The assay labs we sell to keep asking for a small thermo-shaker with a hinged lid. They want to put in two 96-well plates, covered or bare, and leave them mixing warm overnight with nothing condensing under the covers. The plates are the standard 127.76 x 85.48 mm, up to 18 mm high. Their protocols call for a 2 mm circular orbit, at anything from 300 to 1,000 rpm. They need up to 50 °C, and room temperature to 37 °C in about 15 minutes.

It lives on a crowded bench under a shelf, so keep it within 310 mm wide, 310 mm deep and 135 mm high when shut. One person has to carry it, so under 8 kg, but it mustn't walk across the bench at full speed. The lid should open with one hand, 10 N at most, and stay where it's left. Somebody will push on it when it's open, say 20 N at the edge, and it has to take that. Wells get spilled and everything gets wiped with ethanol, so liquid must stay away from the electrics. Power comes from the 12 V, 40 W adaptor we already ship, with its 5.5 x 2.5 mm barrel plug. Parts that wear must be reachable by taking out no more than six screws.

We expect to sell 2,000 a year, and I'd like parts and labour to come in under $300. Remember what we are: a bench-instrument assembler with two people on the line. We can pay for simple open-and-shut moulds, not ones with moving side pieces.

**Design reasoning**

**What the orbit asks for**

A 2 mm orbit is a 1 mm throw. I size the drive for 1,200 rpm, a fifth over the request. The acceleration there is 0.001 x 125.7² = 15.8 m/s². Platform, its supports and two filled plates come to about 1.2 kg, so the force turning with the orbit is 19 N. Left alone, that force would shake the whole instrument. The other hard limits are 40 W for heat and motion together, and 135 mm of height.

**Fitting two plates on the bench**

The plates lie side by side, long sides front to back, with 24.8 mm between their nests for a clamp. The platform is then 216 x 150 mm. End to end in one row, the same margins give a 300 mm platform and a lid of about 320 mm, over the width limit. One behind the other adds 66 mm of depth, and 294 becomes 360 mm. The controls go on a slope in front of the lid, where they can be read with the lid open or shut.

**Orbiting without turning**

One crank would need springs or guides to stop the platform rotating, and the orbit would then depend on the load. Two cranks have a dead point when they line up with their throws. I use three equal cranks that are not in line, at (0, -50) and (±75, 25) mm, so their centroid lies under the platform's centre. One is driven and two idle.

Three cranks over-constrain the carrier. The driven crank's bearing is bonded in its seat. The two idle ones sit in 16.3 mm seats for 16 mm bearings, centred by O-rings, which gives 0.15 mm each way. If the aluminium carrier runs 30 °C warmer than the chassis, each idle seat, 106 mm from the driven one, moves by 106 x 23e-6 x 30 = 0.07 mm.

Each shaft carries a counterweight of 0.40 kg mm, and three cancel 1.2 kg x 1 mm. Shafts are turned from 303 stainless. All nine bearings are one bought size, 8 x 16 x 5 mm flanged. A wave washer preloads each pair in the chassis.

**Getting the motor under the height limit**

Overnight running rules out brushes, so the motor is a bought 42 x 25 mm brushless unit, 6 W at 3,000 rpm. In line under a crank it would add about 9 mm, plus some 15 mm of coupling, and 120 mm becomes 144 mm. I stand it beside the shaft instead, up through an opening in the chassis, and join the two with a flat belt underneath. Pulleys of 24 and 55 mm with a 0.6 mm belt give 3,000 x 24.6 / 55.6 = 1,327 rpm, so 1,200 is within reach. An inductive sensor counts one counterweight, so belt slip does not falsify the speed.

**A chassis that is also the ballast**

The chassis is 10 mm steel plate and weighs about 2.8 kg. In aluminium it would weigh 1 kg, and the instrument would lose ballast that costs little. At 16 mm it would take the instrument to about 8.5 kg, over the limit. The plate is laser cut, then drilled, with its three bearing seats bored in one set-up so that their centres agree. Spot faces set the bearing spacing whatever thickness the plate is rolled to. A casting would need a pattern and the same boring, so cut plate serves the cost aim better.

**Heat from both sides**

Heating only from below leaves the plate covers as the coldest surface, and water collects there. I put a 20 W mat under the platform and a 12 W mat above a 2 mm aluminium liner in the lid, which runs slightly warmer than the platform. With the 6 W motor that makes 38 W and leaves 2 W for board and display. Both mats share one outline, so there is one shape to order. Each has a thermal fuse and a thermistor.

The platform is 5 mm aluminium, 0.38 kg. Raising it from 25 to 37 °C takes 0.38 x 900 x 12 / 20 = 205 s before plates and losses. It stands on 5 mm glass-filled nylon spacers in a folded steel tray, with sponge behind the mat, so that little heat reaches the drive.

**Holding two plates with one screw**

A knob for each plate doubles the handling. One thumb screw between the plates draws down a sprung stainless leaf, and each arm presses one cover with about 7 N through a silicone tip. A filled plate of 0.1 kg pulls sideways with 1.6 N, which friction and a 1 mm deep nest hold. The screw seats the leaf on a solid post, so the leaf's spring sets the force on the plate, whatever the hand does. Slackened, the leaf swings aside.

**A lid that stays put**

The lid weighs about 0.65 kg, with its centre some 74 mm from the hinge: 0.47 N m. Two bought torque hinges give 1 N m together, so it stays at any angle. Opening takes (1 + 0.47) / 0.205 = 7.2 N at the handle. A stay or gas strut adds parts and pinch points.

At 100° the lid meets two rubber pads on ledges folded from the rear panel, 18 mm behind the hinge axis. A 20 N push puts 20 x 205 / 18 / 2 = 114 N on each. With a 25 mm lever, a 28 x 3 mm ledge sees 68 MPa, well inside S235 steel.

The same push would tip the instrument back onto someone. At 260 mm above the bench it makes 5.2 N m. The open lid hangs out behind and draws the centre of mass to about 13 mm behind the platform's centre, so over the rear feet the weight resists with only 68 N x 53 mm = 3.6 N m. Two more ledges, folded from the foot of the rear panel, therefore carry rubber pads 64 mm behind the rear feet and 1 mm clear of the bench. The instrument leans back by about 1° onto them, and there its weight resists with 68 N x 117 mm = 8.0 N m. Half the weight on a 40 mm lever puts 34 x 40 / 42 = 32 MPa in each ledge. In normal running the four feet carry everything.

**Keeping liquid out**

A folded metal case has seams to seal. Housing and lid are moulded ABS, and 2,000 a year carries the tools. An unbroken polyester film covers the keys and the display. The pillars and the platform's wires pass through the deck in holes with 2 mm raised collars. Sponge seals close the heater space and the top of the rear panel, and the lid's wires enter at the back through a grommet.

To keep the moulds open-and-shut, walls have at least 1.5° of draft, and the recess in the 31° panel has edges bevelled at 40°. Holes square to the panel and to the lid's sloping faces are drilled in jigs.

**How it goes together**

Bearings, shafts and counterweights go into the chassis, then motor, pulleys and belt from below. The carrier drops on with all cranks pointing one way. The housing follows with its board already fitted, then the rear panel, tray and platform. The lid is built separately and screwed on by its hinges. Bottom plate and feet close the underside, and the clamp goes on last. Sheet parts are laser cut and folded; hinges, handle, heaters, display, switch and socket are bought, which suits two assemblers.

**Check against the request**

- Plates: met for size. The nests are 128.4 x 86.2 mm, and an 18 mm plate with the clamp tip on it clears the shut liner by 1.9 mm. The hold on bare plates is open, as told below.
- Orbit: 2 mm by the shafts' throw; runout to be tested.
- Speed: 1,000 rpm is covered by a 1,327 rpm ceiling; 300 rpm needs 678 rpm at the motor, and its steadiness there is to be tested.
- Overnight running and belt life: to be tested.
- 50 °C, 15 minutes to 37 °C, and dry covers: to be tested.
- Size shut: met, 274 x 294 x 120 mm over the rear ledges.
- Mass: about 6.9 kg estimated; to be weighed.
- Walking: the counterweights sit some 30 mm below the moving mass, which leaves a couple of 19 x 0.03 = 0.6 N m. The weight resists tipping over the rear feet with about 68 N x 66 mm = 4.5 N m. To be tested on a wet bench.
- Lid: met at 7.2 N against 10 N; hinges 20% stiff would make it 8.1 N. It stays put until the hinges have lost about half their torque.
- Push on the open lid: met by the sums for ledges and tipping, not yet shown for the lid. Its 3.5 mm ABS back wall, hinge strip and hinges must be worked out for the same load before release. The ledges are strong enough, and the weight holds 8.0 N m against the push's 5.2 N m, once the instrument has leaned back by about 1° onto its rear pads.
- Spills and ethanol: to be tested.
- Supply: 38 W rated plus the board; total draw to be tested. Mats 10% over their rating would bring mats and motor to 41 W, so the board must hold one back. The socket fits the plug.
- Wearing parts: met for the belt, behind four screws, and for each hinge, held by four. Missed for the motor, which takes eight; its plate must be held by two screws instead of four. Missed for the bearings and O-rings, which lie under platform, tray and housing. I see no cheap cure, so I ask the buyer: may they be a workshop job, or must the drive be laid out anew to come out from below? The model doesn't have such a layout. Release waits for the answer.
- Cost: not costed; parts and labour must be priced against the $300 before release. Cut plates, simple moulds, the shared mat outline and bought hinges serve it.

Weak spots still open: the thumb screw must be run down before the lid is shut, because at 4.5 turns out its head stands 1.9 mm above the liner's level. The lid must grow by 4 mm to clear it, to 124 mm overall, which isn't in the model yet. A bare plate gets only about 1.6 N from the leaf and leans on its nest; if it rattles at 1,000 rpm, the leaf's arms must be bent lower. The balance is set for loaded plates, so running empty leaves about 3 N turning. The lid has no gasket or latch.

design.py (build123d, millimetres) builds the pieces and their assembly, and ends with product, the parts list, where each made piece names the folder of its shop programs. Its other words: bodies: what moves as one, the first standing still; joins: how the copies of a body hold; joints: a tree, each at 0 in the pose drawn; stops: copies that meet at the end of a range; loops: pins that close a linkage; couples: gears, screws, belts and cables; followers: pushed along until they touch; springs: their two ends; order: each copy with the way it comes from, and how far; show: about six seconds of the product at work; pushed: stays until it is moved on; yearly: how many are made in a year; spec: the ratings, loads, sizes and flows of such a product; harnesses: wires and cables with their ends, holds and runs, cut to length. Part 1 of 3:

FILE: design.py
"""Thermo-shaker for two microplates: heated platform on a 2 mm orbit, heated lid."""
import functools
import math

from build123d import *


def sin(degrees): return math.sin(math.radians(degrees))
def cos(degrees): return math.cos(math.radians(degrees))
def tan(degrees): return math.tan(math.radians(degrees))
def both(*points): return [(side * x, *rest) for x, *rest in points for side in (-1, 1)]
def at(places, z): return [Pos(x, y, z) for x, y in places]


UP, DOWN = (Align.CENTER, Align.CENTER, Align.MIN), (Align.CENTER, Align.CENTER, Align.MAX)
FLIP = Rot(0, 180, 0)
M3_CLEAR, M4_CLEAR, M3_SINK = 3.4, 4.5, 7.7
SHEET, DRAFT = 2, 1.5

# Housing
WIDTH, REAR, NOSE, BOW_Y = 274, 86.5, -158, -122
SKIRT_Z, DECK_Z, CREASE_Y, SLOPE = 5, 71, -92, 31
CORNER_R, SHOULDER_R, BROW_R, BACK_R = 21, 18, 7, 4
WALL, COLLAR_H, PILLAR_HOLE, WIRE_HOLE = 3, 2, 14, 31  # collars keep spills out of the deck's holes
BAY_W, BAY_Z, BAY_Y = 180, 46, 80  # opening behind the rear panel
BOSSES, BOSS_D, INSERT_L = both((108, -50), (108, 42)), 10, 8

# Control panel; x across, y up the slope, z out of it
PANEL = Plane(Pos(0, CREASE_Y, DECK_Z) * Rot(SLOPE, 0, 0) * Pos(0, -34))
OVERLAY_L, OVERLAY_W, RECESS = 180, 39, 1.5
OVERLAY_T, BACKING_T = 0.125, 0.25  # an unbroken film on a double-sided backing, which leaves it free over keys and window
BEVEL = 40  # recess and window leave the mould on the slope
DISPLAY_AT, WINDOW_L, WINDOW_W = (-39, 4.5), 60, 15
KEY_X, KEY_Y, KEY_PITCH, ROW_PITCH = 16, 8.5, 17.5, 15.5
KEYS = [(KEY_X + KEY_PITCH * column, KEY_Y - ROW_PITCH * row) for column in range(4) for row in range(2)]
KEY_D, KEY_HOLE = 11, 12.5
KEY_GAP, KEY_RIM, KEY_PLAY = 0.1, 14.6, 0.6  # the cap lies free under the film, and its flange behind the panel
PANEL_BACK = -RECESS - WALL
POSTS = [(-84, 0), (6, 14), (6, -14), (KEY_X + 1.5 * KEY_PITCH, KEY_Y - ROW_PITCH / 2), (82, 0)]
POST_L, PANEL_SINK = 15, 6.8
BOARD_L, BOARD_W, BOARD_Y, BOARD_T = 178, 46, 3, 1.6
BOARD_Z = PANEL_BACK - POST_L - BOARD_T
TACT_H, TACT_LEGS, TACT_BUTTON, TACT_TRAVEL = 13, (6.5, 4.5), 3.5, 0.25
LCD_HOLES, LCD_GAP, LCD_T, LCD_FRONT = both((37.5, -15.5), (37.5, 15.5)), 4, 1.6, 7.6  # 1602 module
LCD_PINS = [(-32 + 2.54 * k, 15.5) for k in range(16)]

# Chassis and drive
FOOT_H, LEG_L, CHASSIS_T, FEET = 10, 20, 10, both((108, -98), (108, 66))
VENTS, VENT_PITCH, VENT_L, VENT_W, VENT_Y = 9, 10, 44, 4, -92
TRIMMER_HOLE_AT = (-81, -83)  # for setting the display's contrast
CHASSIS_Z = FOOT_H + SHEET + LEG_L
CHASSIS_TOP = CHASSIS_Z + CHASSIS_T
THROW, CRANKS = 1, [(0, -50), *both((75, 25))]  # three cranks about the platform's centre of mass
SHAFTS = [(x, y + THROW) for x, y in CRANKS]
BORE, BEARING_D, BEARING_W, FLANGE_D, FLANGE_T, SEAT = 8, 16, 5, 18, 1.1, 16.02  # F688 bearing, and its seat with room for retaining compound
SPOT_D, SPOT, SEAT_EDGE = 20, 0.5, 0.3  # spot faces set the flanges apart, however thick the plate is rolled
FLOAT_SEAT, CORD, RING_D, RING_W, RING_Z = 16.3, 1.5, 18.4, 2, 2  # the idlers' crank bearings float in O-rings, which take up errors of centres and throw
GROOVE_D, GROOVE_W, CLIP_T = 7.6, 0.9, 0.8  # DIN 471 circlip
WAVE_H, SHIM_T = 0.6, 0.5  # a wave washer on a shim preloads each pair of bearings with 25 N
SLIP, STEP_D, STEP_H, FLAT, FLAT_W, END = 0.02, 10, 0.9, 0.5, 5, 2.2
JOURNAL_D = BORE - 0.01  # g6: the load turns with the shaft, so the inner rings slide on dry
COLLAR_D, COLLAR_T, WEIGHT_Z = 15, 0.8, 1.4  # the counterweight lies on the shaft's collar
WEIGHT_R, WEIGHT_HUB, WEIGHT_BORE, WEIGHT_T = 22.5, 24, 12, 8  # each balances a third of 1.2 kg at the throw
JOURNAL_L = CHASSIS_T - SPOT + 2 * FLANGE_T + WAVE_H + SHIM_T + CLIP_T - GROOVE_W
PIN_Z, PIN_L, PIN_TAP, KEEPER_GAP, KEEPER_T = WEIGHT_Z + WEIGHT_T + STEP_H, BEARING_W - 0.2, 10, 3, 1.2  # an M5 screw clamps the crank bearing
SHAFT_Z = CHASSIS_TOP - SPOT + FLANGE_T
CARRIER_T, PILLARS, PILLAR_L = 6, both((85, -55), (85, 55)), 15
CARRIER_Z = SHAFT_Z + PIN_Z + FLANGE_T
MOTOR_AT, MOTOR_D, MOTOR_L, MOTOR_BOSS, MOTOR_SHAFT, MOTOR_PCD = (0, 13), 42, 25, 16, 5, 25
MOTOR_HOLES = [(MOTOR_PCD / 2 * cos(a), MOTOR_PCD / 2 * sin(a)) for a in (45, 135, 225, 315)]
MOTOR_SLOTS, TENSION = both((31, -16), (31, 16)), 5  # the motor slides to tighten the belt
PULLEY_Z, RIM_W, HUB_H, CROWN, SET_Z = 14, 8, 6.5, 0.3, 10.5
TAIL_L = SHAFT_Z - JOURNAL_L - PULLEY_Z
BIG_D, BIG_HUB, SMALL_D, SMALL_HUB, BELT_W, BELT_T = 55, 20, 24, 16, 6, 0.6  # 2710 of the motor's 3000 rpm give 1200
SENSOR_AT, SENSOR_L, SENSOR_GAP = (75, 9), 18, 1
LEAD_WAY_L, LEAD_WAY_W = 51, 16  # the motor's leads go in and out with it, from below

# Platform and clamp
TRAY_L, TRAY_W, TRAY_H, TRAY_T = 220, 154, 9, 1
TRAY_Z = CARRIER_Z + CARRIER_T + PILLAR_L
PLATFORM_L, PLATFORM_W, CORNERS = 216, 150, both((103, -69.5), (103, 69.5))
PLATFORM_T, SPACER_L = 5, 5
PLATFORM_Z = TRAY_Z + TRAY_T + SPACER_L
PLATFORM_TOP = PLATFORM_Z + PLATFORM_T
NEST_X, NEST_L, NEST_W, NEST_DEPTH, RELIEF_D, LEAD_IN = 55.5, 128.4, 86.2, 1, 5, 0.5  # SBS nest
RELIEFS = [(x + sx * (NEST_W / 2 - 1), sy * (NEST_L / 2 - 1)) for x in (-NEST_X, NEST_X) for sx, sy in both((1, -1), (1, 1))]
WIRE_Y, GROMMET_HOLE, GROMMET_BORE, CLINCH_HOLE = 52, 20, 15, 4.2  # the platform's plug passes the grommet
WIRE_CLIP_Y, WIRE_CLIP_Z, BUNDLE_D = 32, 2.4, 2.8  # its leads are clipped to the platform itself, and lift off with it
SEAL_T, SPACER_D = 7, 8  # closed-cell sponge round the heater, squeezed to the spacers' length
SBS_L, SBS_W, SBS_H, COVER_H, COVER_LAP = 127.76, 85.48, 14.35, 10, 6.5  # SBS plate and lid
NEST_Z = PLATFORM_TOP - NEST_DEPTH
COVER_TOP = NEST_Z + SBS_H - COVER_LAP + COVER_H
POST_Y, POST_D, POST_H = -11, 12, 11.5
POST_TOP = PLATFORM_TOP + POST_H
THUMB_D, THUMB_H, THUMB_FOOT, THUMB_FOOT_H = 14, 6, 11.5, 1.2
STUD_D, STUD_L, STUD_FLATS, STUD_FLATS_L, STUD_ROOM = 10, PLATFORM_T + 4, 8, 3.5, 18  # M10 x 1, tightened by its flats from below
THUMB_M, THUMB_PITCH, THUMB_L, THUMB_TURNS = 6.35, 1.27, 13, 4.5  # 1/4-20 UNC: three and a half turns free the plates, one more lifts the tips clear
POST_TAP = THUMB_L + 2
RELIEF, STUD_NECK, THUMB_NECK, BREAK = 1.5, 8.7, 4.7, 0.5  # thread reliefs
E_GROOVE, E_CLIP_T, E_ROOM, E_ROOM_H, LEAF_PLAY = 4, 0.7, 9.5, 1.2, 0.1  # a DIN 6799 clip under the leaf lifts it with the screw
LEAF_W, LEAF_END_W, LEAF_T, LEAF_R, LEAF_MID, LEAF_ANGLE, LEAF_END = 14, 11.5, 0.7, 2.8, 7.2, 70, 60.5
E_GROOVE_W = E_CLIP_T + 0.05
E_GROOVE_Z = -LEAF_T - LEAF_PLAY - E_CLIP_T
LEAF_FREE = 6  # degrees that each arm springs down when free: 7 N on a covered plate, 1.6 N on a bare one
TIP_D, TIP_NECK, TIP_H = 5.5, 4, 1.2
LEAF_RISE = COVER_TOP + TIP_H - POST_TOP
LEAF_RAMP = (LEAF_RISE - (2 * LEAF_R + LEAF_T) * (1 - cos(LEAF_ANGLE))) / sin(LEAF_ANGLE)
LEAF_KNEE = LEAF_MID + (2 * LEAF_R + LEAF_T) * sin(LEAF_ANGLE) + LEAF_RAMP * cos(LEAF_ANGLE)
MAT_L, MAT_W, MAT_T, MAT_R, MAT_SLOT, MAT_LEADS, NTC_Y = 196, 130, 1, 18, 14, (11, 14), 8  # heater mats and thermistors

# Rear panel and hinges
REAR_Y, REAR_W, REAR_T, REAR_TAP = REAR + 0.7, 196, 3, 12
REAR_HOLES = both(*((x, CHASSIS_Z + CHASSIS_T / 2) for x in (38, 78)))
REAR_SEAL_W, REAR_SEAL_T = 8, 3  # closed-cell sponge along the panel's top edge, squeezed by a third
SWITCH_AT, SWITCH_CUT, SOCKET_AT = (-72, 21.5), (19.4, 13), (-46, 21.5)
SWITCH_WALL, SWITCH_POCKET = 2, (32, 16)  # the switch snaps into 0.8 to 2.5, so the panel is thinned from inside
INLET_AT, INLET_HOLE, INLET_BORE, SLEEVE_D = (-7, 27), 18, 14, 3  # the lid's plug passes this hole, and its wires hang in a loop outside
HINGE_L, HINGE_W, HINGE_T, HINGE_K, HINGE_PIN, HINGE_HAND, HINGE_SPLIT = 40, 40, 5, 11, 5, -1, 24.8  # torque hinge 40 x 40, right
HINGE_PX, HINGE_PY, HINGE_HOLE, HINGE_SINK = 25, 25, 4.3, 8.6
HINGE_X, HINGE_LEAF, HINGE_R = 78, HINGE_W / 2, HINGE_K / 2
HINGE_HOLES = both((HINGE_PY / 2, HINGE_PX / 2))
HINGE_TAPS = both(*((HINGE_X + x, y) for x, y in HINGE_HOLES))
HINGE_Y, HINGE_Z, OPEN, WIDE_OPEN = REAR_Y + REAR_T + HINGE_R, 66, 67, 100
STOP_X, STOP_W, STOP_R, STOP_ARM, STOP_END, PAD_D, PAD_H = 42, 28, 3, 18, 23.5, 10, 3  # the open lid lies on two padded ledges beside the hinges
PROPS, PROP_END, PROP_Z = both((28, 130)), 136, 4  # two low ledges catch the instrument when the open lid is pushed; their pads clear the bench by 1
PROP_ROOT = PROP_Z + STOP_R + REAR_T + 0.5

# Inside the bought rocker switch; z out of the rear panel
ROCKER_Z, ROCKER_L, ROCKER_UNDER, ROCKER_TILT, STEM_W, STEM_L = 1, 15.6, 2, 10, 4.4, 8.8
FULCRUM_Z, TAB_X, TAB_T, TAB_W = -9.5, 7, 0.8, 4.8  # 4.8 x 0.8 push-on terminals; the blade tips on the middle one
BLADE_L, BLADE_T, BLADE_TILT, CONTACT_X, CONTACT_R, LUG_X, LUG_H = 12, 0.5, 12, 5, 0.7, 2.9, 2.5
PLUNGER_D, PLUNGER_R, PLUNGER_TRAVEL = 2.6, 0.8, 0.6
COIL_D, COIL_WIRE, COILS, COIL_FREE, COIL_L = 2.4, 0.3, 9, 8.5, 5.5
PLUNGER_REACH = ((ROCKER_Z - FULCRUM_Z) * cos(BLADE_TILT) - BLADE_T - PLUNGER_R) / cos(ROCKER_TILT + BLADE_TILT)  # from the pivot to the centre of its nose
WELL_Z = ROCKER_Z - ROCKER_UNDER * cos(ROCKER_TILT) - ROCKER_L / 2 * sin(ROCKER_TILT)
CHAMBER_Z, CONTACT_Z = (FULCRUM_Z + BLADE_T / 2 * cos(BLADE_TILT) + side * (CONTACT_X * sin(BLADE_TILT) + CONTACT_R) for side in (-1, 1))

# Lid; its origin is on the hinge, and it lies shut
LID_W, LID_L, LID_RIM, LID_TOP = 236, 185, 6.5, 53.5  # shut, its sides stand 3 clear of the orbiting tray
LID_WALL, LID_LEAN, LID_TAPER, LID_R = 2.5, 10, 6, 5
BACK_WALL = 3.5  # carries the hinges and meets the stops
RESTS, REST_H = both((LID_W / 2 - LID_R / cos(LID_TAPER), LID_R / cos(LID_LEAN) - LID_L)), HINGE_Z + LID_RIM - DECK_Z
REST_BOSS, REST_STEM, REST_STEM_L = 7.5, 4, 5
LINER_L, LINER_W, LINER_Y, LINER_Z, LINER_HOLES = 221, 167, -91, 42, both((104, -76.5), (104, 76.5))
HANDLE_Z, HANDLE_SPAN, HANDLE_RISE, HANDLE_MID, HANDLE_END = 28.5, 96, 21.5, 5.5, 9
HANDLE_HOLES, HANDLE_TAP = both((HANDLE_SPAN / 2, 0)), 4.2  # cabinet pull at the standard 96 centres
STRIP_L, STRIP_TOP, STRIP_T = 217, 33, 3
STRIP_HOLES = both((62, 27), (102, 27))
STRAP_W, STRAP_L, STRAP_H, STRAP_Z, STRAP_SCREW = 21, 31.5, 4.7, 10, 26
STRAP_WIRE, STRAP_WALL = 7, 1.7
RIB_Z, RIB_R = 24, 0.8  # a rib across each channel squeezes the wires' sleeve on the strip
LID_BACK = Plane(Rot(DRAFT, 0, 0) * Pos(0, -HINGE_R) * Rot(90, 0, 0))  # inside of the rear wall, z into the lid
ON_STOPS = Pos(0, HINGE_Y, HINGE_Z) * Rot(-WIDE_OPEN, 0, 0) * LID_BACK.location * Pos(0, 0, -BACK_WALL - PAD_H)  # top of the ledges, y along them
STOP_BEND = WIDE_OPEN - DRAFT
STOP_ROOT = (ON_STOPS.position.Y - REAR_Y) / sin(STOP_BEND)
STOP_Z, STOP_SETBACK = ON_STOPS.position.Z - STOP_ROOT * cos(STOP_BEND), (STOP_R + REAR_T) * tan(STOP_BEND / 2)
REAR_TOP = STOP_Z - STOP_SETBACK - 0.5
LID_FRONT = Plane(Pos(0, -LID_L, LID_RIM) * Rot(90 - LID_LEAN, 0, 0) * Pos(0, (HANDLE_Z - LID_RIM) / cos(LID_LEAN)))
TIES = {"platform rear": (-30, 50), "platform front": (-42, -38), "lid rear": (-46, 56), "lid front": (-56, -54), "supply rear": (-57, 22),
        "supply front": (-72, -54), "motor rear": (47, -14), "motor front": (47, -54), "sensor": (66, -44)}


# ---------------------------------------------------------------- housing and panel
def housing_plan(inset):
    with BuildSketch() as plan:
        with BuildLine():
            ThreePointArc((-WIDTH / 2, BOW_Y), (0, NOSE), (WIDTH / 2, BOW_Y))
            Polyline((WIDTH / 2, BOW_Y), (WIDTH / 2, REAR), (-WIDTH / 2, REAR), (-WIDTH / 2, BOW_Y))
        make_face()
        fillet(plan.vertices().group_by(Axis.Y)[0], CORNER_R)
        if inset:
            offset(amount=-inset)
    return plan.sketch


def housing_form(inset):
    with BuildPart() as form:
        extrude(Pos(0, 0, SKIRT_Z) * housing_plan(inset), DECK_Z - SKIRT_Z - inset, dir=(0, 0, 1), taper=DRAFT)
        fillet(form.faces().sort_by(Axis.Z)[-1].edges().sort_by(Axis.Y)[:-1], SHOULDER_R - inset)
        split(bisect_by=PANEL.offset(-inset), keep=Keep.BOTTOM)
        fillet(form.faces().filter_by(PANEL)[0].edges(), BROW_R - inset)
        fillet(form.faces().sort_by(Axis.Y)[-1].edges().sort_by(Axis.Z)[1:], BACK_R - inset)
    return form.part


DECK_HOLES = [*((x, y + THROW, PILLAR_HOLE) for x, y in PILLARS), (0, WIRE_Y + THROW, WIRE_HOLE)]


@functools.cache
def housing_skin():
    with BuildPart() as skin:
        add(housing_form(0))
        with BuildSketch(PANEL.offset(-RECESS)):
            SlotOverall(OVERLAY_L + 0.6, OVERLAY_W + 0.6)
        extrude(amount=2 * RECESS, taper=-BEVEL, mode=Mode.SUBTRACT)
        for x, y, d in DECK_HOLES:
            with Locations((x, y, DECK_Z)):
                Cone(d / 2 + 2.2, d / 2 + 1.8, COLLAR_H, align=UP)
    return skin.part


@functools.cache
def housing_moulding():
    ceiling = DECK_Z - WALL
    with BuildPart() as room:
        add(housing_form(WALL))
        with BuildSketch(PANEL.offset(PANEL_BACK)):
            SlotOverall(OVERLAY_L + 2, OVERLAY_W + 2)
        extrude(amount=2 * RECESS, taper=-BEVEL, mode=Mode.SUBTRACT)  # keeps the wall even behind the recess
        with Locations(*[(x, y, CHASSIS_TOP) for x, y in BOSSES]):
            Cone(BOSS_D / 2, BOSS_D / 2 + 0.5, ceiling - CHASSIS_TOP + 1, align=UP, mode=Mode.SUBTRACT)
            Cone(2.5, 2.42, INSERT_L, align=UP)  # seat of an M4 insert, whose knurl melts into it
        with Locations(*[(x, y, CHASSIS_TOP + INSERT_L) for x, y in BOSSES]):
            Cone(2.3, 1.9, ceiling - CHASSIS_TOP - INSERT_L, align=UP)
    with BuildPart() as housing:
        add(housing_skin())
        add(room.part, mode=Mode.SUBTRACT)
        with BuildSketch(PANEL.offset(-RECESS)):
            with Locations(DISPLAY_AT):
                RectangleRounded(WINDOW_L + 1, WINDOW_W + 1, 2)
        extrude(amount=-WALL, taper=-BEVEL, mode=Mode.SUBTRACT)
        for x, y, d in DECK_HOLES:
            with Locations((x, y, ceiling)):
                Cone(d / 2 + 0.2, d / 2, WALL + COLLAR_H, align=UP, mode=Mode.SUBTRACT)
        with BuildSketch(Plane.XZ.offset(-BAY_Y)):
            with Locations((0, SKIRT_Z)):
                Trapezoid(BAY_W + 4, BAY_Z - SKIRT_Z, 88, align=(Align.CENTER, Align.MIN))
        extrude(amount=BAY_Y - REAR, mode=Mode.SUBTRACT)
    return housing.part


def make_housing():
    with BuildPart() as housing:
        add(housing_moulding())
        with Locations(PANEL.offset(-RECESS)):
            with Locations(*KEYS):
                Hole(KEY_HOLE / 2, WALL + 1)
            with Locations(*POSTS):
                CounterSinkHole(M3_CLEAR / 2, PANEL_SINK / 2, WALL + 1, 90)
    return housing.part


def make_overlay():
    with BuildPart() as overlay:
        with BuildSketch():
            SlotOverall(OVERLAY_L, OVERLAY_W)
        extrude(amount=OVERLAY_T)
    return overlay.part


def make_overlay_backing():
    with BuildPart() as backing:
        with BuildSketch():
            SlotOverall(OVERLAY_L, OVERLAY_W)
            with Locations(DISPLAY_AT):
                RectangleRounded(WINDOW_L, WINDOW_W, 2, mode=Mode.SUBTRACT)
            with Locations(*KEYS):
                Circle(KEY_HOLE / 2, mode=Mode.SUBTRACT)
        extrude(amount=BACKING_T)
    return backing.part


KEY_TOP, KEY_FLANGE, KEY_SEAT = BACKING_T - KEY_GAP - RECESS, PANEL_BACK - KEY_PLAY - 1.1, BOARD_Z + BOARD_T + TACT_H


def make_key():
    r, stem = KEY_D / 2, TACT_BUTTON / 2 + 0.06
    with BuildPart() as key:
        with BuildSketch(Plane.XZ) as half:
            Polygon((0, KEY_TOP), (0, KEY_TOP - 1.3), (1.2, KEY_TOP - 1.3), (1.3, KEY_SEAT), (stem, KEY_SEAT), (stem, KEY_SEAT - 3), (2.8, KEY_SEAT - 3), (2.9, KEY_TOP - 1.3),
                    (r - 1.3, KEY_TOP - 1.3), (r - 1.2, KEY_FLANGE), (KEY_RIM / 2, KEY_FLANGE), (KEY_RIM / 2, KEY_FLANGE + 1.1), (r + 0.05, KEY_FLANGE + 1.1), (r, KEY_TOP), align=None)
            fillet(half.vertices().group_by(Axis.Y)[-1].sort_by(Axis.X)[-1], 0.6)
        revolve()
    return key.part


def make_control_board():
    with BuildPart() as board:
        with BuildSketch():
            with Locations((0, BOARD_Y)):
                RectangleRounded(BOARD_L, BOARD_W, 2)
            with Locations(*POSTS):
                Circle(1.6, mode=Mode.SUBTRACT)
            with Locations(*KEYS), GridLocations(*TACT_LEGS, 2, 2):
                Circle(0.55, mode=Mode.SUBTRACT)
            with Locations(DISPLAY_AT), Locations(*LCD_HOLES):
                Circle(1.1, mode=Mode.SUBTRACT)
            with Locations(DISPLAY_AT), Locations(*LCD_PINS):
                Circle(0.5, mode=Mode.SUBTRACT)
        extrude(amount=BOARD_T)
    return board.part


# ---------------------------------------------------------------- chassis and drive
def make_bottom_plate():
    with BuildPart() as plate:
        with BuildSketch() as flat:
            add(housing_plan(WALL + 1))
            with Locations((0, REAR_Y - 0.5)):
                Rectangle(BAY_W, 10, align=(Align.CENTER, Align.MAX))
            fillet(flat.vertices().filter_by(lambda v: v.Y > 0), 1.5)
            with Locations(*FEET):
                Circle(M4_CLEAR / 2, mode=Mode.SUBTRACT)
            with Locations((0, VENT_Y)), GridLocations(VENT_PITCH, 0, VENTS, 1):
                SlotOverall(VENT_L, VENT_W, rotation=90, mode=Mode.SUBTRACT)
            with Locations(TRIMMER_HOLE_AT):
                Circle(4, mode=Mode.SUBTRACT)
        extrude(amount=SHEET)
    return plate.part


MOTOR_BOLTS = [(MOTOR_AT[0] + x, MOTOR_AT[1] + y) for x, y in MOTOR_SLOTS]


def chassis_blank():
    half = [(94, -68), (94, -112), (122, -112), (122, 78), (BAY_W / 2 - 2, 78), (BAY_W / 2 - 2, REAR_Y), (20, REAR_Y), (20, 50)]
    with BuildSketch() as blank:
        Polygon(*half, *[(-x, y) for x, y in reversed(half)], align=None)
        fillet(blank.vertices(), 4)
        with Locations(MOTOR_AT):
            SlotCenterToCenter(TENSION, MOTOR_D + 3, rotation=90, mode=Mode.SUBTRACT)
            RectangleRounded(LEAD_WAY_L, LEAD_WAY_W, 5, align=(Align.MIN, Align.CENTER), mode=Mode.SUBTRACT)
        fillet(blank.vertices().sort_by_distance((MOTOR_D / 2, MOTOR_AT[1], 0)).filter_by(lambda v: abs(v.Y - MOTOR_AT[1]) > TENSION)[:2], 4)
    return blank.sketch


def rims(part, *diameters): return part.edges().filter_by(GeomType.CIRCLE).filter_by(lambda e: round(2 * e.radius, 2) in diameters)


def make_chassis():
    with BuildPart() as chassis:
        extrude(chassis_blank(), CHASSIS_T)
        with Locations(*at(SHAFTS, CHASSIS_T)):
            CounterBoreHole(SEAT / 2, SPOT_D / 2, SPOT)
        chamfer(rims(chassis, SEAT), SEAT_EDGE)
        for places, d in ((BOSSES, M4_CLEAR), (FEET + MOTOR_BOLTS, 4), ([SENSOR_AT], 8)):
            with Locations(*places):
                Hole(d / 2)
        with Locations(*[Pos(x, REAR_Y, z - CHASSIS_Z) * Rot(-90, 0, 0) for x, z in REAR_HOLES]):
            Hole(2, REAR_TAP)
    return chassis.part


FLATS = [(THROW + WEIGHT_BORE / 2 - FLAT, WEIGHT_Z + WEIGHT_T / 2), (BORE / 2 - FLAT, PULLEY_Z + SET_Z - SHAFT_Z)]  # from the axis, and along it


def eccentric(tail, flats):
    """Journal below z = 0, then the collar; on it, off centre, the counterweight's seat and the crank pin; flats for set screws on the pin's side."""
    with BuildPart() as shaft:
        Cylinder(JOURNAL_D / 2, JOURNAL_L + tail, align=DOWN)
        Cylinder(STEP_D / 2, WEIGHT_Z, align=UP)
        with Locations((0, 0, WEIGHT_Z)):
            Cylinder(COLLAR_D / 2, COLLAR_T, align=DOWN)
        with Locations((0, -THROW, WEIGHT_Z)):
            Cylinder((WEIGHT_BORE - SLIP) / 2, WEIGHT_T, align=UP)
        with Locations((0, -THROW, PIN_Z)):
            Cylinder(STEP_D / 2, STEP_H, align=DOWN)
            Cylinder(JOURNAL_D / 2, PIN_L, align=UP)
        chamfer(shaft.edges().group_by(Axis.Z)[0] + shaft.edges().group_by(Axis.Z)[-1], BREAK)
        add(Pos(0, 0, -JOURNAL_L - GROOVE_W) * ring(BORE + 1, GROOVE_D, GROOVE_W), mode=Mode.SUBTRACT)
        with Locations((0, -THROW, PIN_Z + PIN_L)):
            Hole(2.5, PIN_TAP)
        for y, z in flats:
            with Locations((0, -y, z)):
                Box(WEIGHT_BORE, 2, FLAT_W, align=(Align.CENTER, Align.MAX, Align.CENTER), mode=Mode.SUBTRACT)
    return shaft.part


def make_drive_shaft(): return eccentric(TAIL_L, FLATS)
def make_idler_shaft(): return eccentric(END, FLATS[:1])


def weight_blank():
    with BuildSketch() as blank:
        Circle(WEIGHT_R)
        split(bisect_by=Plane.XZ, keep=Keep.BOTTOM)
        Circle(WEIGHT_HUB / 2)
        fillet(blank.vertices().filter_by(lambda v: abs(v.Y) < 0.01), 2)
    return blank.sketch


def make_counterweight():
    with BuildPart() as weight:
        extrude(weight_blank(), WEIGHT_T, dir=(0, 0, 1))
        with Locations((0, -THROW)):
            Hole(WEIGHT_BORE / 2)
        with Locations(Plane.XZ * Pos(0, WEIGHT_T / 2)):
            Cylinder(2, WEIGHT_HUB, align=UP, mode=Mode.SUBTRACT)
    return weight.part


def pulley(d, hub, bore):
    with BuildPart() as wheel:
        with BuildSketch(Plane.XZ):
            with BuildLine():
                ThreePointArc((d / 2 - CROWN, 0), (d / 2, RIM_W / 2), (d / 2 - CROWN, RIM_W))
                Polyline((d / 2 - CROWN, RIM_W), (hub / 2, RIM_W), (hub / 2, RIM_W + HUB_H), (bore / 2, RIM_W + HUB_H), (bore / 2, 0), (d / 2 - CROWN, 0))
            make_face()
        revolve()
        with Locations(Plane.XZ * Pos(0, SET_Z)):
            Cylinder(2, hub, align=UP, mode=Mode.SUBTRACT)
    return wheel.part


def make_driven_pulley(): return pulley(BIG_D, BIG_HUB, BORE)
def make_motor_pulley(): return pulley(SMALL_D, SMALL_HUB, MOTOR_SHAFT)


def make_motor_plate():
    with BuildPart() as plate:
        with BuildSketch():
            RectangleRounded(76, 52, 4)
            Circle(MOTOR_BOSS / 2 + 0.15, mode=Mode.SUBTRACT)
            with Locations(*MOTOR_HOLES):
                Circle(M3_CLEAR / 2, mode=Mode.SUBTRACT)
            with Locations(*MOTOR_SLOTS):
                SlotCenterToCenter(TENSION, M4_CLEAR, rotation=90, mode=Mode.SUBTRACT)
        extrude(amount=-SHEET)
    return plate.part


def carrier_blank():
    half = [(94, -66), (94, 64), (50, 64), (30, 50)]
    with BuildSketch() as blank:
        Polygon(*half, *[(-x, y) for x, y in reversed(half)], align=None)
        fillet(blank.vertices(), 8)
        with Locations((0, THROW)):
            RectangleRounded(112, 76, 12, mode=Mode.SUBTRACT)  # clears the motor at the end of its slots
    return blank.sketch


def make_carrier():
    with BuildPart() as carrier:
        extrude(carrier_blank(), CARRIER_T)
        for places, d in ((CRANKS[:1], SEAT), (CRANKS[1:], FLOAT_SEAT), (PILLARS, 4)):
            with Locations(*places):
                Hole(d / 2)
        chamfer(rims(carrier, SEAT, FLOAT_SEAT).group_by(Axis.Z)[0], SEAT_EDGE / 2)
        with Locations(*at(CRANKS[1:], RING_Z)):
            Cylinder(RING_D / 2, RING_W, mode=Mode.SUBTRACT)
    return carrier.part


# ---------------------------------------------------------------- platform and clamp
TRAY_GAP = 0.5  # between the walls at each corner
TRAY_HOLES = [(PILLARS, M4_CLEAR), (CORNERS, CLINCH_HOLE), ([(0, WIRE_Y)], GROMMET_HOLE)]


def make_tray():
    with BuildPart() as tray:
        for plane, across, along, ear in ((Plane.YZ, TRAY_W, TRAY_L, 0), (Plane.XZ, TRAY_L, TRAY_W, TRAY_T + TRAY_GAP)):
            with BuildSketch(plane) as channel:
                Rectangle(across, TRAY_H, align=(Align.CENTER, Align.MIN))
                fillet(channel.vertices().group_by(Axis.Y)[0], 2 * TRAY_T)
                with Locations((0, TRAY_T)):
                    RectangleRounded(across - 2 * TRAY_T, 2 * TRAY_H, TRAY_T, align=(Align.CENTER, Align.MIN), mode=Mode.SUBTRACT)
            extrude(amount=along / 2 - 2 * TRAY_T, both=True)
            with BuildSketch(plane):
                with Locations(*both((across / 2 - TRAY_T / 2, 2 * TRAY_T))):
                    Rectangle(TRAY_T, TRAY_H - 2 * TRAY_T, align=(Align.CENTER, Align.MIN))
            extrude(amount=along / 2 - ear, both=True)
        for places, d in TRAY_HOLES:
            with Locations(*places):
                Hole(d / 2)
    return tray.part


def platform_blank():
    with BuildSketch() as blank:
        RectangleRounded(PLATFORM_L, PLATFORM_W, 2)
    return blank.sketch


def make_platform():
    with BuildPart() as platform:
        extrude(platform_blank(), -PLATFORM_T)
        chamfer(platform.edges().group_by(Axis.Z)[-1], LEAD_IN)
        with Locations(*both((NEST_X, 0))):
            Box(NEST_W, NEST_L, NEST_DEPTH, align=DOWN, mode=Mode.SUBTRACT)
        chamfer(platform.edges(Select.LAST).group_by(Axis.Z)[-1].filter_by(lambda e: abs(e.center().Y) < NEST_L / 2 + 1 and abs(e.center().X) < NEST_X + NEST_W), LEAD_IN)
        with Locations(*RELIEFS):
            Hole(RELIEF_D / 2, NEST_DEPTH)
        with Locations(*CORNERS):
            CounterSinkHole(M3_CLEAR / 2, M3_SINK / 2, counter_sink_angle=90)
        with Locations((0, POST_Y)):
            Hole(STUD_D / 2)
    return platform.part


def insulation(thickness, holes):
    with BuildPart() as foam:
        with BuildSketch() as flat:
            RectangleRounded(MAT_L, MAT_W, MAT_R)
            with Locations((0, POST_Y - STUD_ROOM / 2)):
                Rectangle(38, MAT_W, align=(Align.CENTER, Align.MIN), mode=Mode.SUBTRACT)  # room for the post's stud, thermistor, fuse and wires
            fillet(flat.vertices().filter_by(lambda v: abs(v.X) < MAT_L / 4), 4)
            for place in holes:
                with Locations(place):
                    Circle(4.5, mode=Mode.SUBTRACT)
        extrude(amount=thickness)
    return foam.part


def make_platform_foam(): return insulation(SPACER_L - MAT_T, PILLARS)
def make_lid_foam(): return insulation(LID_TOP - LID_WALL - LINER_Z - SHEET - MAT_T, [])


def make_platform_seal():
    """A frame that fills the tray round the heater; the spacers stand outside it, in its corners."""
    with BuildPart() as seal:
        with BuildSketch() as flat:
            Rectangle(PLATFORM_L + 1, PLATFORM_W + 1)
            with GridLocations(2 * CORNERS[-1][0] + SPACER_D, 2 * CORNERS[-1][1] + SPACER_D, 2, 2):
                RectangleRounded(2 * SPACER_D + 1, 2 * SPACER_D + 1, SPACER_D / 2 + 0.5, mode=Mode.SUBTRACT)
            fillet(flat.vertices().filter_by(lambda v: abs(v.X) > PLATFORM_L / 2 or abs(v.Y) > PLATFORM_W / 2), 2)
            RectangleRounded(MAT_L + 2, MAT_W + 2, MAT_R + 1, mode=Mode.SUBTRACT)
        extrude(amount=SEAL_T)
    return seal.part


def make_clamp_post():
    with BuildPart() as post:
        Cylinder(POST_D / 2, POST_H, align=UP)
        Cylinder(STUD_D / 2, STUD_L, align=DOWN)
        chamfer(post.edges().group_by(Axis.Z)[0] + post.edges().group_by(Axis.Z)[-1], BREAK)
        add(Pos(0, 0, -RELIEF) * ring(STUD_D + 1, STUD_NECK, RELIEF), mode=Mode.SUBTRACT)
        with Locations(*both((STUD_FLATS / 2 + 1, 0, -STUD_L))):
            Box(2, STUD_D, STUD_FLATS_L, align=UP, mode=Mode.SUBTRACT)
        with Locations((0, 0, POST_H)):
            CounterBoreHole(THUMB_M / 2, E_ROOM / 2, E_ROOM_H, POST_TAP)
    return post.part


def make_thumb_screw():
    with BuildPart() as screw:
        with Locations((0, 0, THUMB_FOOT_H)):
            Cylinder(THUMB_D / 2, THUMB_H - THUMB_FOOT_H, align=UP)  # knurled
        chamfer(screw.edges().filter_by(GeomType.CIRCLE), BREAK)
        Cylinder(THUMB_FOOT / 2, THUMB_FOOT_H, align=UP)
        Cylinder(THUMB_M / 2, THUMB_L, align=DOWN)
        chamfer(screw.edges().group_by(Axis.Z)[0], BREAK)
        add(Pos(0, 0, E_GROOVE_Z) * ring(THUMB_M + 1, E_GROOVE, E_GROOVE_W), mode=Mode.SUBTRACT)
        add(Pos(0, 0, E_GROOVE_Z - RELIEF) * ring(THUMB_M + 1, THUMB_NECK, RELIEF), mode=Mode.SUBTRACT)
    return screw.part


def leaf_plan(growth):
    """The arms taper from their knees to round ends."""
    knee, end = LEAF_KNEE + growth + 1, LEAF_END + growth - LEAF_END_W / 2
    edge = [(-end, LEAF_END_W / 2), (-knee, LEAF_W / 2), (knee, LEAF_W / 2), (end, LEAF_END_W / 2)]
    with BuildSketch() as plan:
        Polygon(*[(x, -y) for x, y in edge], *reversed(edge), align=None)
        SlotOverall(2 * (LEAF_END + growth), LEAF_END_W)
        Circle(THUMB_M / 2 + 0.15, mode=Mode.SUBTRACT)
        with Locations(*both((NEST_X + growth, 0))):
            Circle(TIP_NECK / 2, mode=Mode.SUBTRACT)
    return plan.sketch


def make_clamp_leaf():
    r, t = LEAF_R + LEAF_T / 2, LEAF_T
    with BuildPart() as leaf:
        with BuildSketch(Plane.XZ):
            with BuildLine():
                middle = Line((0, t / 2), (LEAF_MID, t / 2))
                foot = JernArc(middle @ 1, middle % 1, r, LEAF_ANGLE)
                ramp = PolarLine(foot @ 1, LEAF_RAMP, LEAF_ANGLE)
                knee = JernArc(ramp @ 1, ramp % 1, r, -LEAF_ANGLE)
                Line(knee @ 1, (LEAF_END, LEAF_RISE + t / 2))
                mirror(about=Plane.YZ)
                offset(amount=t / 2)
            make_face()
        extrude(amount=LEAF_W, both=True)
        extrude(leaf_plan(0), 2 * LEAF_RISE, mode=Mode.INTERSECT)
    return leaf.part


def make_leaf_tip():
    with BuildPart() as tip:
        Cylinder(TIP_D / 2, 2 * TIP_H + LEAF_T, align=UP)
        fillet(tip.edges().filter_by(GeomType.CIRCLE), 0.7)
        add(Pos(0, 0, TIP_H) * ring(TIP_D + 1, TIP_NECK, LEAF_T), mode=Mode.SUBTRACT)
    return tip.part


# ---------------------------------------------------------------- lid and hinge
@functools.cache
def lid_form(inset):
    back = ((0 if inset else BACK_WALL) - HINGE_R) / cos(DRAFT) - LID_RIM * tan(DRAFT)
    rim = Plane.XY.offset(LID_RIM)
    with BuildPart() as form:
        with Locations((0, back, LID_RIM)):
            Box(LID_W - 2 * inset, LID_L + back - inset / cos(LID_LEAN), LID_TOP - LID_RIM - inset, align=(Align.CENTER, Align.MAX, Align.MIN))
        draft(form.faces().sort_by(Axis.Y)[0], rim, LID_LEAN)
        draft(form.faces().filter_by(Axis.X), rim, LID_TAPER)
        draft(form.faces().filter_by(Axis.Y), rim, DRAFT)
        fillet(form.edges() - form.edges().group_by(Axis.Z)[0], LID_R - inset)
    return form.part


@functools.cache
def lid_moulding():
    seat, ceiling = LINER_Z + SHEET, LID_TOP - LID_WALL
    with BuildPart() as room:
        add(lid_form(LID_WALL))
        with Locations(*[(x, LINER_Y + y, seat) for x, y in LINER_HOLES]):
            Cone(3.7, 3.9, ceiling - seat, align=UP, mode=Mode.SUBTRACT)
            Cone(2, 1.96, 4, align=UP)  # seat of an M3 insert, whose knurl melts into it
            Cone(1.9, 1.8, ceiling - seat, align=UP)
        with Locations(*at(RESTS, LID_RIM)):
            Cone(REST_BOSS / 2, REST_BOSS / 2 + 0.45, ceiling - LID_RIM, align=UP, mode=Mode.SUBTRACT)  # runs out in the leaning corner
            Cone(REST_STEM / 2, REST_STEM / 2 - 0.1, REST_STEM_L + 1, align=UP)
        with Locations(*at(RESTS, LID_RIM + REST_STEM_L + 1)):
            Cone(REST_STEM / 2 - 0.1, 0.7, 2 * REST_STEM_L, align=UP)
    with BuildPart() as lid:
        add(lid_form(0))
        add(room.part, mode=Mode.SUBTRACT)
        with BuildSketch(Plane.XZ):
            with Locations(*both((HINGE_X, HINGE_LEAF + 0.5))):
                Trapezoid(HINGE_L + 2.5, HINGE_LEAF, 88, align=(Align.CENTER, Align.MAX))  # the hinges reach the steel strip here
        extrude(amount=2 * HINGE_R, mode=Mode.SUBTRACT)
    return lid.part


def make_lid():
    with BuildPart() as lid:
        add(lid_moulding())
        with Locations(*[LID_BACK * Pos(p) for p in STRIP_HOLES], *[LID_FRONT * Pos(p) for p in HANDLE_HOLES]):
            Hole(M3_CLEAR / 2, BACK_WALL + 1)
    return lid.part


def make_liner():
    with BuildPart() as liner:
        with BuildSketch():
            RectangleRounded(LINER_L, LINER_W, 3)
            with Locations((STRAP_WIRE, LINER_W / 2)):
                RectangleRounded(6, 8, 2, mode=Mode.SUBTRACT)  # the wires turn down here
            with Locations(*LINER_HOLES):
                Circle(M3_CLEAR / 2, mode=Mode.SUBTRACT)
        extrude(amount=SHEET)
    return liner.part


def strip_face():
    with BuildSketch() as face:
        with Locations((0, LID_RIM)):
            RectangleRounded(STRIP_L, STRIP_TOP - LID_RIM, 1, align=(Align.CENTER, Align.MIN))
        with Locations(*STRIP_HOLES):
            Circle(1.5, mode=Mode.SUBTRACT)
        with Locations((0, STRAP_SCREW)):
            Circle(CLINCH_HOLE / 2, mode=Mode.SUBTRACT)
    return face.sketch


def make_hinge_strip():
    with BuildPart() as strip:
        extrude(strip_face(), STRIP_T)
        with Locations(*HINGE_TAPS):
            Hole(2)
    return strip.part


def rear_face():
    with BuildSketch() as socket_hole:
        Circle(6.1)
        Rectangle(13, 11.2, mode=Mode.INTERSECT)  # flats keep the M12 socket from turning
    with BuildSketch() as face:
        with Locations((0, SKIRT_Z)):
            RectangleRounded(REAR_W, REAR_TOP - SKIRT_Z, 3, align=(Align.CENTER, Align.MIN))
        with Locations(*[(x, SKIRT_Z) for x, y in PROPS]):
            Rectangle(STOP_W + 4, PROP_ROOT - SKIRT_Z, align=(Align.CENTER, Align.MIN), mode=Mode.SUBTRACT)  # frees the low ledges' bends
        with Locations(INLET_AT):
            Circle(INLET_HOLE / 2, mode=Mode.SUBTRACT)
        with Locations(SOCKET_AT):
            add(socket_hole.sketch, mode=Mode.SUBTRACT)
        with Locations(SWITCH_AT):
            Rectangle(*SWITCH_CUT, mode=Mode.SUBTRACT)
        with Locations(*REAR_HOLES):
            Circle(M4_CLEAR / 2, mode=Mode.SUBTRACT)
    return face.sketch


def make_rear_panel():
    with BuildPart() as panel:
        with BuildSketch(Plane.XZ.offset(-REAR_Y)):
            add(rear_face())
            with Locations(*[(x, HINGE_Z - y) for x, y in HINGE_TAPS]):
                Circle(2, mode=Mode.SUBTRACT)
        extrude(amount=-REAR_T)
        with BuildSketch(Plane.XZ.offset(-REAR_Y)):
            with Locations(SWITCH_AT):
                SlotOverall(*SWITCH_POCKET)
        extrude(amount=SWITCH_WALL - REAR_T, mode=Mode.SUBTRACT)
        with BuildSketch(Plane.YZ.offset(-STOP_X), Plane.YZ.offset(STOP_X)) as ledge:
            outside, inside = (REAR_Y, STOP_Z), (REAR_Y + REAR_T, STOP_Z - REAR_T * tan(STOP_BEND / 2))
            tip = [tuple((ON_STOPS * Pos(0, STOP_END, z)).position)[1:] for z in (-REAR_T, 0)]
            Polygon((REAR_Y, REAR_TOP - 1), (REAR_Y + REAR_T, REAR_TOP - 1), inside, *tip, outside, align=None)
            fillet(ledge.vertices().sort_by_distance(inside)[0], STOP_R)
            fillet(ledge.vertices().sort_by_distance(outside)[0], STOP_R + REAR_T)
        extrude(amount=STOP_W / 2, both=True)
        with BuildSketch(*[Plane.YZ.offset(x) for x, y in PROPS]) as prop:
            outside, inside = (REAR_Y, PROP_Z), (REAR_Y + REAR_T, PROP_Z + REAR_T)
            Polygon((REAR_Y, PROP_ROOT + 1), outside, (PROP_END, PROP_Z), (PROP_END, PROP_Z + REAR_T), inside, (REAR_Y + REAR_T, PROP_ROOT + 1), align=None)
            fillet(prop.vertices().sort_by_distance(inside)[0], STOP_R)
            fillet(prop.vertices().sort_by_distance(outside)[0], STOP_R + REAR_T)
        extrude(amount=STOP_W / 2, both=True)
    return panel.part


def make_rear_seal():
    with BuildPart() as seal:
        with BuildSketch():
            RectangleRounded(REAR_W, REAR_SEAL_W, 3)
        extrude(amount=REAR_SEAL_T)
    return seal.part


def strap_form():
    with BuildPart() as form:
        with BuildSketch():
            with Locations((0, STRAP_Z)):
                RectangleRounded(STRAP_W, STRAP_L, 1, align=(Align.CENTER, Align.MIN))
        extrude(amount=STRAP_H, taper=DRAFT)
        fillet(form.edges().group_by(Axis.Z)[-1], 0.8)
    return form.part


def make_strap():
    with BuildPart() as strap:
        add(strap_form())
        with BuildSketch():
            with Locations(*both((STRAP_WIRE, STRAP_Z + STRAP_L / 2))):
                Rectangle(3.2, STRAP_L + 2)  # channels that grip the wires
            with Locations((0, STRAP_Z + STRAP_L / 2)):
                RectangleRounded(7.6, STRAP_L - 3.4, 1)
            with Locations((0, STRAP_SCREW)):
                Rectangle(7.6, 7.6, mode=Mode.SUBTRACT)  # under the screw
        extrude(amount=STRAP_H - STRAP_WALL, taper=DRAFT, mode=Mode.SUBTRACT)
        with Locations(*both((STRAP_WIRE, RIB_Z, STRAP_H - STRAP_WALL))):
            Cylinder(RIB_R, 4, rotation=(0, 90, 0))
        with Locations((0, STRAP_SCREW)):
            Hole(CLINCH_HOLE / 2 + 0.1)
    return strap.part


# ---------------------------------------------------------------- bought parts
def ring(outside, bore, height):
    with BuildPart() as part:
        Cylinder(outside / 2, height, align=UP)
        Hole(bore / 2)
    return part.part


def insert(d, length):
    """Heat-set insert, at the size of its seat: the knurl stands 0.5 over this."""
    with BuildPart() as part:
        Cylinder(d / 2 + 0.5, length, align=DOWN)
        Hole(d / 2)
    return part.part


def hexagon(flats, bore, height):
    with BuildPart() as part:
        with BuildSketch():
            RegularPolygon(flats / 2, 6, major_radius=False)
            Circle(bore / 2, mode=Mode.SUBTRACT)
        extrude(amount=height)
    return part.part


def screw(standard, d, length):
    head_d, head_h = {"ISO7045": {2: (4, 1.6), 3: (5.6, 2.4), 4: (8, 3.1)}, "ISO7380": {4: (7.6, 2.2), 5: (9.5, 2.75)}, "ISO4762": {4: (7, 4)},
                      "ISO10642": {3: (6.7, 0), 4: (9, 0)}, "ISO4026": {4: (4, 0)}}[standard][d]
    with BuildPart() as part:
        if head_h:
            Cylinder(head_d / 2, head_h, align=UP)
            fillet(part.edges().group_by(Axis.Z)[-1], head_h * {"ISO7045": 0.55, "ISO7380": 0.85, "ISO4762": 0.1}[standard])
        elif head_d > d:
            Cone(d / 2, head_d / 2, (head_d - d) / 2, align=DOWN)
        Cylinder(d / 2, length, align=DOWN)
        with BuildSketch(Plane.XY.offset(head_h)):
            if standard == "ISO7045":
                Rectangle(d, d / 5)
                Rectangle(d / 5, d)
            else:
                RegularPolygon(d / 3 if head_d > d else d / 4, 6, major_radius=False)
        extrude(amount=-0.45 * d, mode=Mode.SUBTRACT)
    return part.part


def standoff(length):
    """M4 male-female, the stud down."""
    with BuildPart() as part:
        add(hexagon(7, 4, length))
        with Locations((0, 0, length - 8)):
            Cylinder(2, length, align=DOWN)
    return part.part


def make_foot():
    with BuildPart() as foot:
        Cone(8.5, 10, FOOT_H, align=UP)
        fillet(foot.edges().group_by(Axis.Z)[0], 1)
        Cylinder(4.5, FOOT_H - 2.8, align=UP, mode=Mode.SUBTRACT)
        Hole(2.15)
    return foot.part


def make_outer_ring():
    with BuildPart() as outer:
        add(ring(BEARING_D, 10.6, BEARING_W))
        add(ring(FLANGE_D, 10.6, FLANGE_T))
        with Locations((0, 0, 0), (0, 0, BEARING_W)):
            Cylinder(7.2, 0.6, mode=Mode.SUBTRACT)  # the shields lie lower
    return outer.part


def make_circlip():
    with BuildPart() as clip:
        with BuildSketch():
            with Locations((0, 0.3)):
                Circle(5)
            with Locations((0, -4.5)):
                RectangleRounded(6.6, 4, 1.2)
            with Locations((0, -5)):
                Rectangle(1.8, 5, mode=Mode.SUBTRACT)
            with Locations(*both((2.1, -5.3))):
                Circle(0.6, mode=Mode.SUBTRACT)
            Circle(GROOVE_D / 2, mode=Mode.SUBTRACT)
        extrude(amount=CLIP_T)
    return clip.part


def make_motor():
    with BuildPart() as motor:
        Cylinder(MOTOR_D / 2, MOTOR_L, align=UP)
        fillet(motor.edges().group_by(Axis.Z)[-1], 1.5)
        Cylinder(MOTOR_BOSS / 2, SHEET, align=DOWN)
        Hole(MOTOR_SHAFT / 2 + 0.05, 8)
        with Locations(*MOTOR_HOLES):
            Hole(1.5, 5)
    return motor.part


def make_motor_shaft():
    with BuildPart() as shaft:
        with Locations((0, 0, PULLEY_Z - CHASSIS_Z)):
            Cylinder((MOTOR_SHAFT - SLIP) / 2, CHASSIS_Z - PULLEY_Z + 7.9, align=UP)
            with Locations((0, -MOTOR_SHAFT + FLAT)):
                Box(MOTOR_SHAFT, MOTOR_SHAFT, 14, align=UP, mode=Mode.SUBTRACT)
    return shaft.part


def make_belt():
    span = MOTOR_AT[1] - SHAFTS[0][1]
    lean = math.degrees(math.asin((BIG_D - SMALL_D) / 2 / span))
    with BuildPart() as belt:
        with BuildSketch() as loop:
            with BuildLine():
                big = CenterArc((0, 0), BIG_D / 2, 180 - lean, 180 + 2 * lean)
                small = CenterArc((0, span), SMALL_D / 2, lean, 180 - 2 * lean)
                Line(big @ 1, small @ 0)
                Line(small @ 1, big @ 0)
            inside = make_face()
            offset(amount=BELT_T)
            add(inside, mode=Mode.SUBTRACT)
        extrude(amount=BELT_W / 2, both=True)
    return belt.part


def make_heater():
    with BuildPart() as heater:
        with BuildSketch():
            RectangleRounded(MAT_L, MAT_W, MAT_R)
            with Locations((0, MAT_W / 2)):
                SlotOverall(MAT_W + 44, MAT_SLOT, rotation=90, mode=Mode.SUBTRACT)
            with Locations((0, POST_Y)):
                Circle(STUD_ROOM / 2, mode=Mode.SUBTRACT)  # both mats have one outline
        extrude(amount=MAT_T)
        with Locations(MAT_LEADS):
            Box(8, 14, 4, align=(Align.CENTER, Align.MAX, Align.MIN))  # patch over the thermal fuse and the leads
    return heater.part


def grommet(hole, bore, panel, pierced=0):
    with BuildPart() as part:
        add(Pos(0, 0, -2) * ring(hole + 5, bore, panel + 4))
        if pierced:
            add(Pos(0, 0, panel + 1.2) * ring(hole, pierced, 0.8))  # a skin that closes round the sleeve
        fillet(rims(part, hole + 5), 0.8)
        add(ring(hole + 6, hole, panel), mode=Mode.SUBTRACT)
    return part.part


def make_e_clip():
    with BuildPart() as clip:
        add(ring(9, E_GROOVE, E_CLIP_T))
        Box(3.3, 9, 2, align=(Align.CENTER, Align.MIN, Align.CENTER), mode=Mode.SUBTRACT)
    return clip.part

def hinge_helper(side, low, high):
    """A leaf whose barrel reaches from low to high along the pin."""
    inner = HINGE_K / 2 + 0.3
    with BuildPart() as leaf:
        with Locations((side * (HINGE_W / 2 + inner) / 2, 0, HINGE_T / 2)):
            Box(HINGE_W / 2 - inner, HINGE_L, HINGE_T)
        fillet(leaf.edges().filter_by(Axis.Z).sort_by(lambda e: side * e.center().X)[-2:], 3)
        chamfer(leaf.faces().sort_by(Axis.Z)[-1].edges().sort_by(lambda e: side * e.center().X)[1:], 0.6)
        with Locations((side * (inner + 0.1) / 2, (low + high) / 2, HINGE_T / 2)):
            Box(inner + 0.1, high - low, HINGE_T)
        with Locations(Location((0, (low + high) / 2, HINGE_K / 2), (90, 0, 0))):
            Cylinder(HINGE_K / 2, high - low)
            Cylinder(HINGE_PIN / 2 + 0.02, high - low, mode=Mode.SUBTRACT)
        with Locations((side * HINGE_PX / 2, -HINGE_PY / 2, HINGE_T), (side * HINGE_PX / 2, HINGE_PY / 2, HINGE_T)):
            CounterSinkHole(HINGE_HOLE / 2, HINGE_SINK / 2, counter_sink_angle=90)
    return leaf.part


def make_hinge_fixed_leaf():
    return hinge_helper(-HINGE_HAND, -HINGE_L / 2, HINGE_SPLIT - HINGE_L / 2)


def make_hinge_moving_leaf():
    return hinge_helper(HINGE_HAND, HINGE_SPLIT - HINGE_L / 2 + 0.2, HINGE_L / 2)


def make_hinge_pin():
    with BuildPart() as pin:
        with Locations(Location((0, 0, HINGE_K / 2), (90, 0, 0))):
            Cylinder(HINGE_PIN / 2, HINGE_L - 1)  # held in the fixed leaf; the moving one rubs on it
    return pin.part


def make_handle():
    """A bow that swells toward its feet, which stand on z = 0."""
    radius = HANDLE_SPAN ** 2 / (8 * HANDLE_RISE) + HANDLE_RISE / 2
    foot = math.degrees(math.asin(HANDLE_SPAN / 2 / radius))
    with BuildPart() as handle:
        for angle in range(-56, 57, 14):
            with BuildSketch(Pos(0, 0, HANDLE_RISE - radius) * Rot(0, angle, 0) * Pos(0, 0, radius) * Rot(0, 90, 0)):
                Circle((HANDLE_MID + (HANDLE_END - HANDLE_MID) * (angle / foot) ** 2) / 2)
        loft()
        split(bisect_by=Plane.XY)
        with Locations(*HANDLE_HOLES):
            Cylinder(1.5, HANDLE_TAP, align=UP, mode=Mode.SUBTRACT)
    return handle.part


def make_lid_rest():
    with BuildPart() as rest:
        Cylinder(LID_R, REST_H, align=DOWN)
        fillet(rest.edges().group_by(Axis.Z)[0], 0.8)
        Cylinder(REST_STEM / 2 + 0.15, REST_STEM_L, align=UP)  # its ribs are squeezed in the socket
        with Locations((0, 0, -REST_H)):
            Cone(2.8, 2, 0.8, align=UP, mode=Mode.SUBTRACT)
    return rest.part


def make_dome_nut():
    with BuildPart() as nut:
        add(hexagon(5.5, 3, 2.4))
        Cylinder(2.6, 6, align=UP)
        fillet(nut.edges().group_by(Axis.Z)[-1], 2.4)
        Cylinder(1.5, 3.6, align=UP, mode=Mode.SUBTRACT)
    return nut.part


def make_tie_mount():
    with BuildPart() as mount:
        Box(12.5, 12.5, 1.2, align=DOWN)
        Box(5, 6, 3.6, align=DOWN)
        with Locations((0, 0, -1.2)):
            Box(5, 3, 1.4, align=DOWN, mode=Mode.SUBTRACT)
    return mount.part


def make_wire_clip():
    with BuildPart() as clip:
        Box(12, 10, WIRE_CLIP_Z - BUNDLE_D / 2, align=UP)
        with Locations(Plane.XZ * Pos(0, WIRE_CLIP_Z)):
            Cylinder(BUNDLE_D / 2 + 0.6, 4)  # its tab, bent round the wires
            Cylinder(BUNDLE_D / 2 + 0.05, 10, mode=Mode.SUBTRACT)
    return clip.part


def make_display():
    with BuildPart() as board:
        Box(71.3, 24.3, LCD_FRONT, align=UP)
        Box(70.3, 23.3, LCD_FRONT - 0.5, align=UP, mode=Mode.SUBTRACT)
        Box(64.5, 16, LCD_FRONT, align=UP, mode=Mode.SUBTRACT)
        Box(80, 36, LCD_T, align=DOWN)
        with Locations(*LCD_HOLES):
            Hole(1.25)
        with Locations(*[(x, y, -LCD_T) for x, y in LCD_PINS]):
            Box(2.54, 2.5, 2.5, align=DOWN)  # its pin header
            Box(0.64, 0.64, LCD_GAP + BOARD_T + 1.2, align=DOWN)
    return board.part


def make_display_screen():
    with BuildPart() as screen:
        Box(70.3, 23.3, LCD_FRONT - 0.5, align=UP)
        with Locations((0, 0, LCD_FRONT - 0.5)), GridLocations(3.55, 5.95, 16, 2):
            Box(2.95, 5.55, 0.45, align=UP)
    return screen.part


def make_key_switch():
    with BuildPart() as switch:
        Box(6, 6, 3.5, align=UP)
        with Locations((0, 0, 3.5)):
            Hole(TACT_BUTTON / 2 + 0.05, 2)
        with Locations((0, 0, 1.3)), GridLocations(*TACT_LEGS, 2, 2):
            Box(0.6, 0.7, 4.8, align=DOWN)
    return switch.part
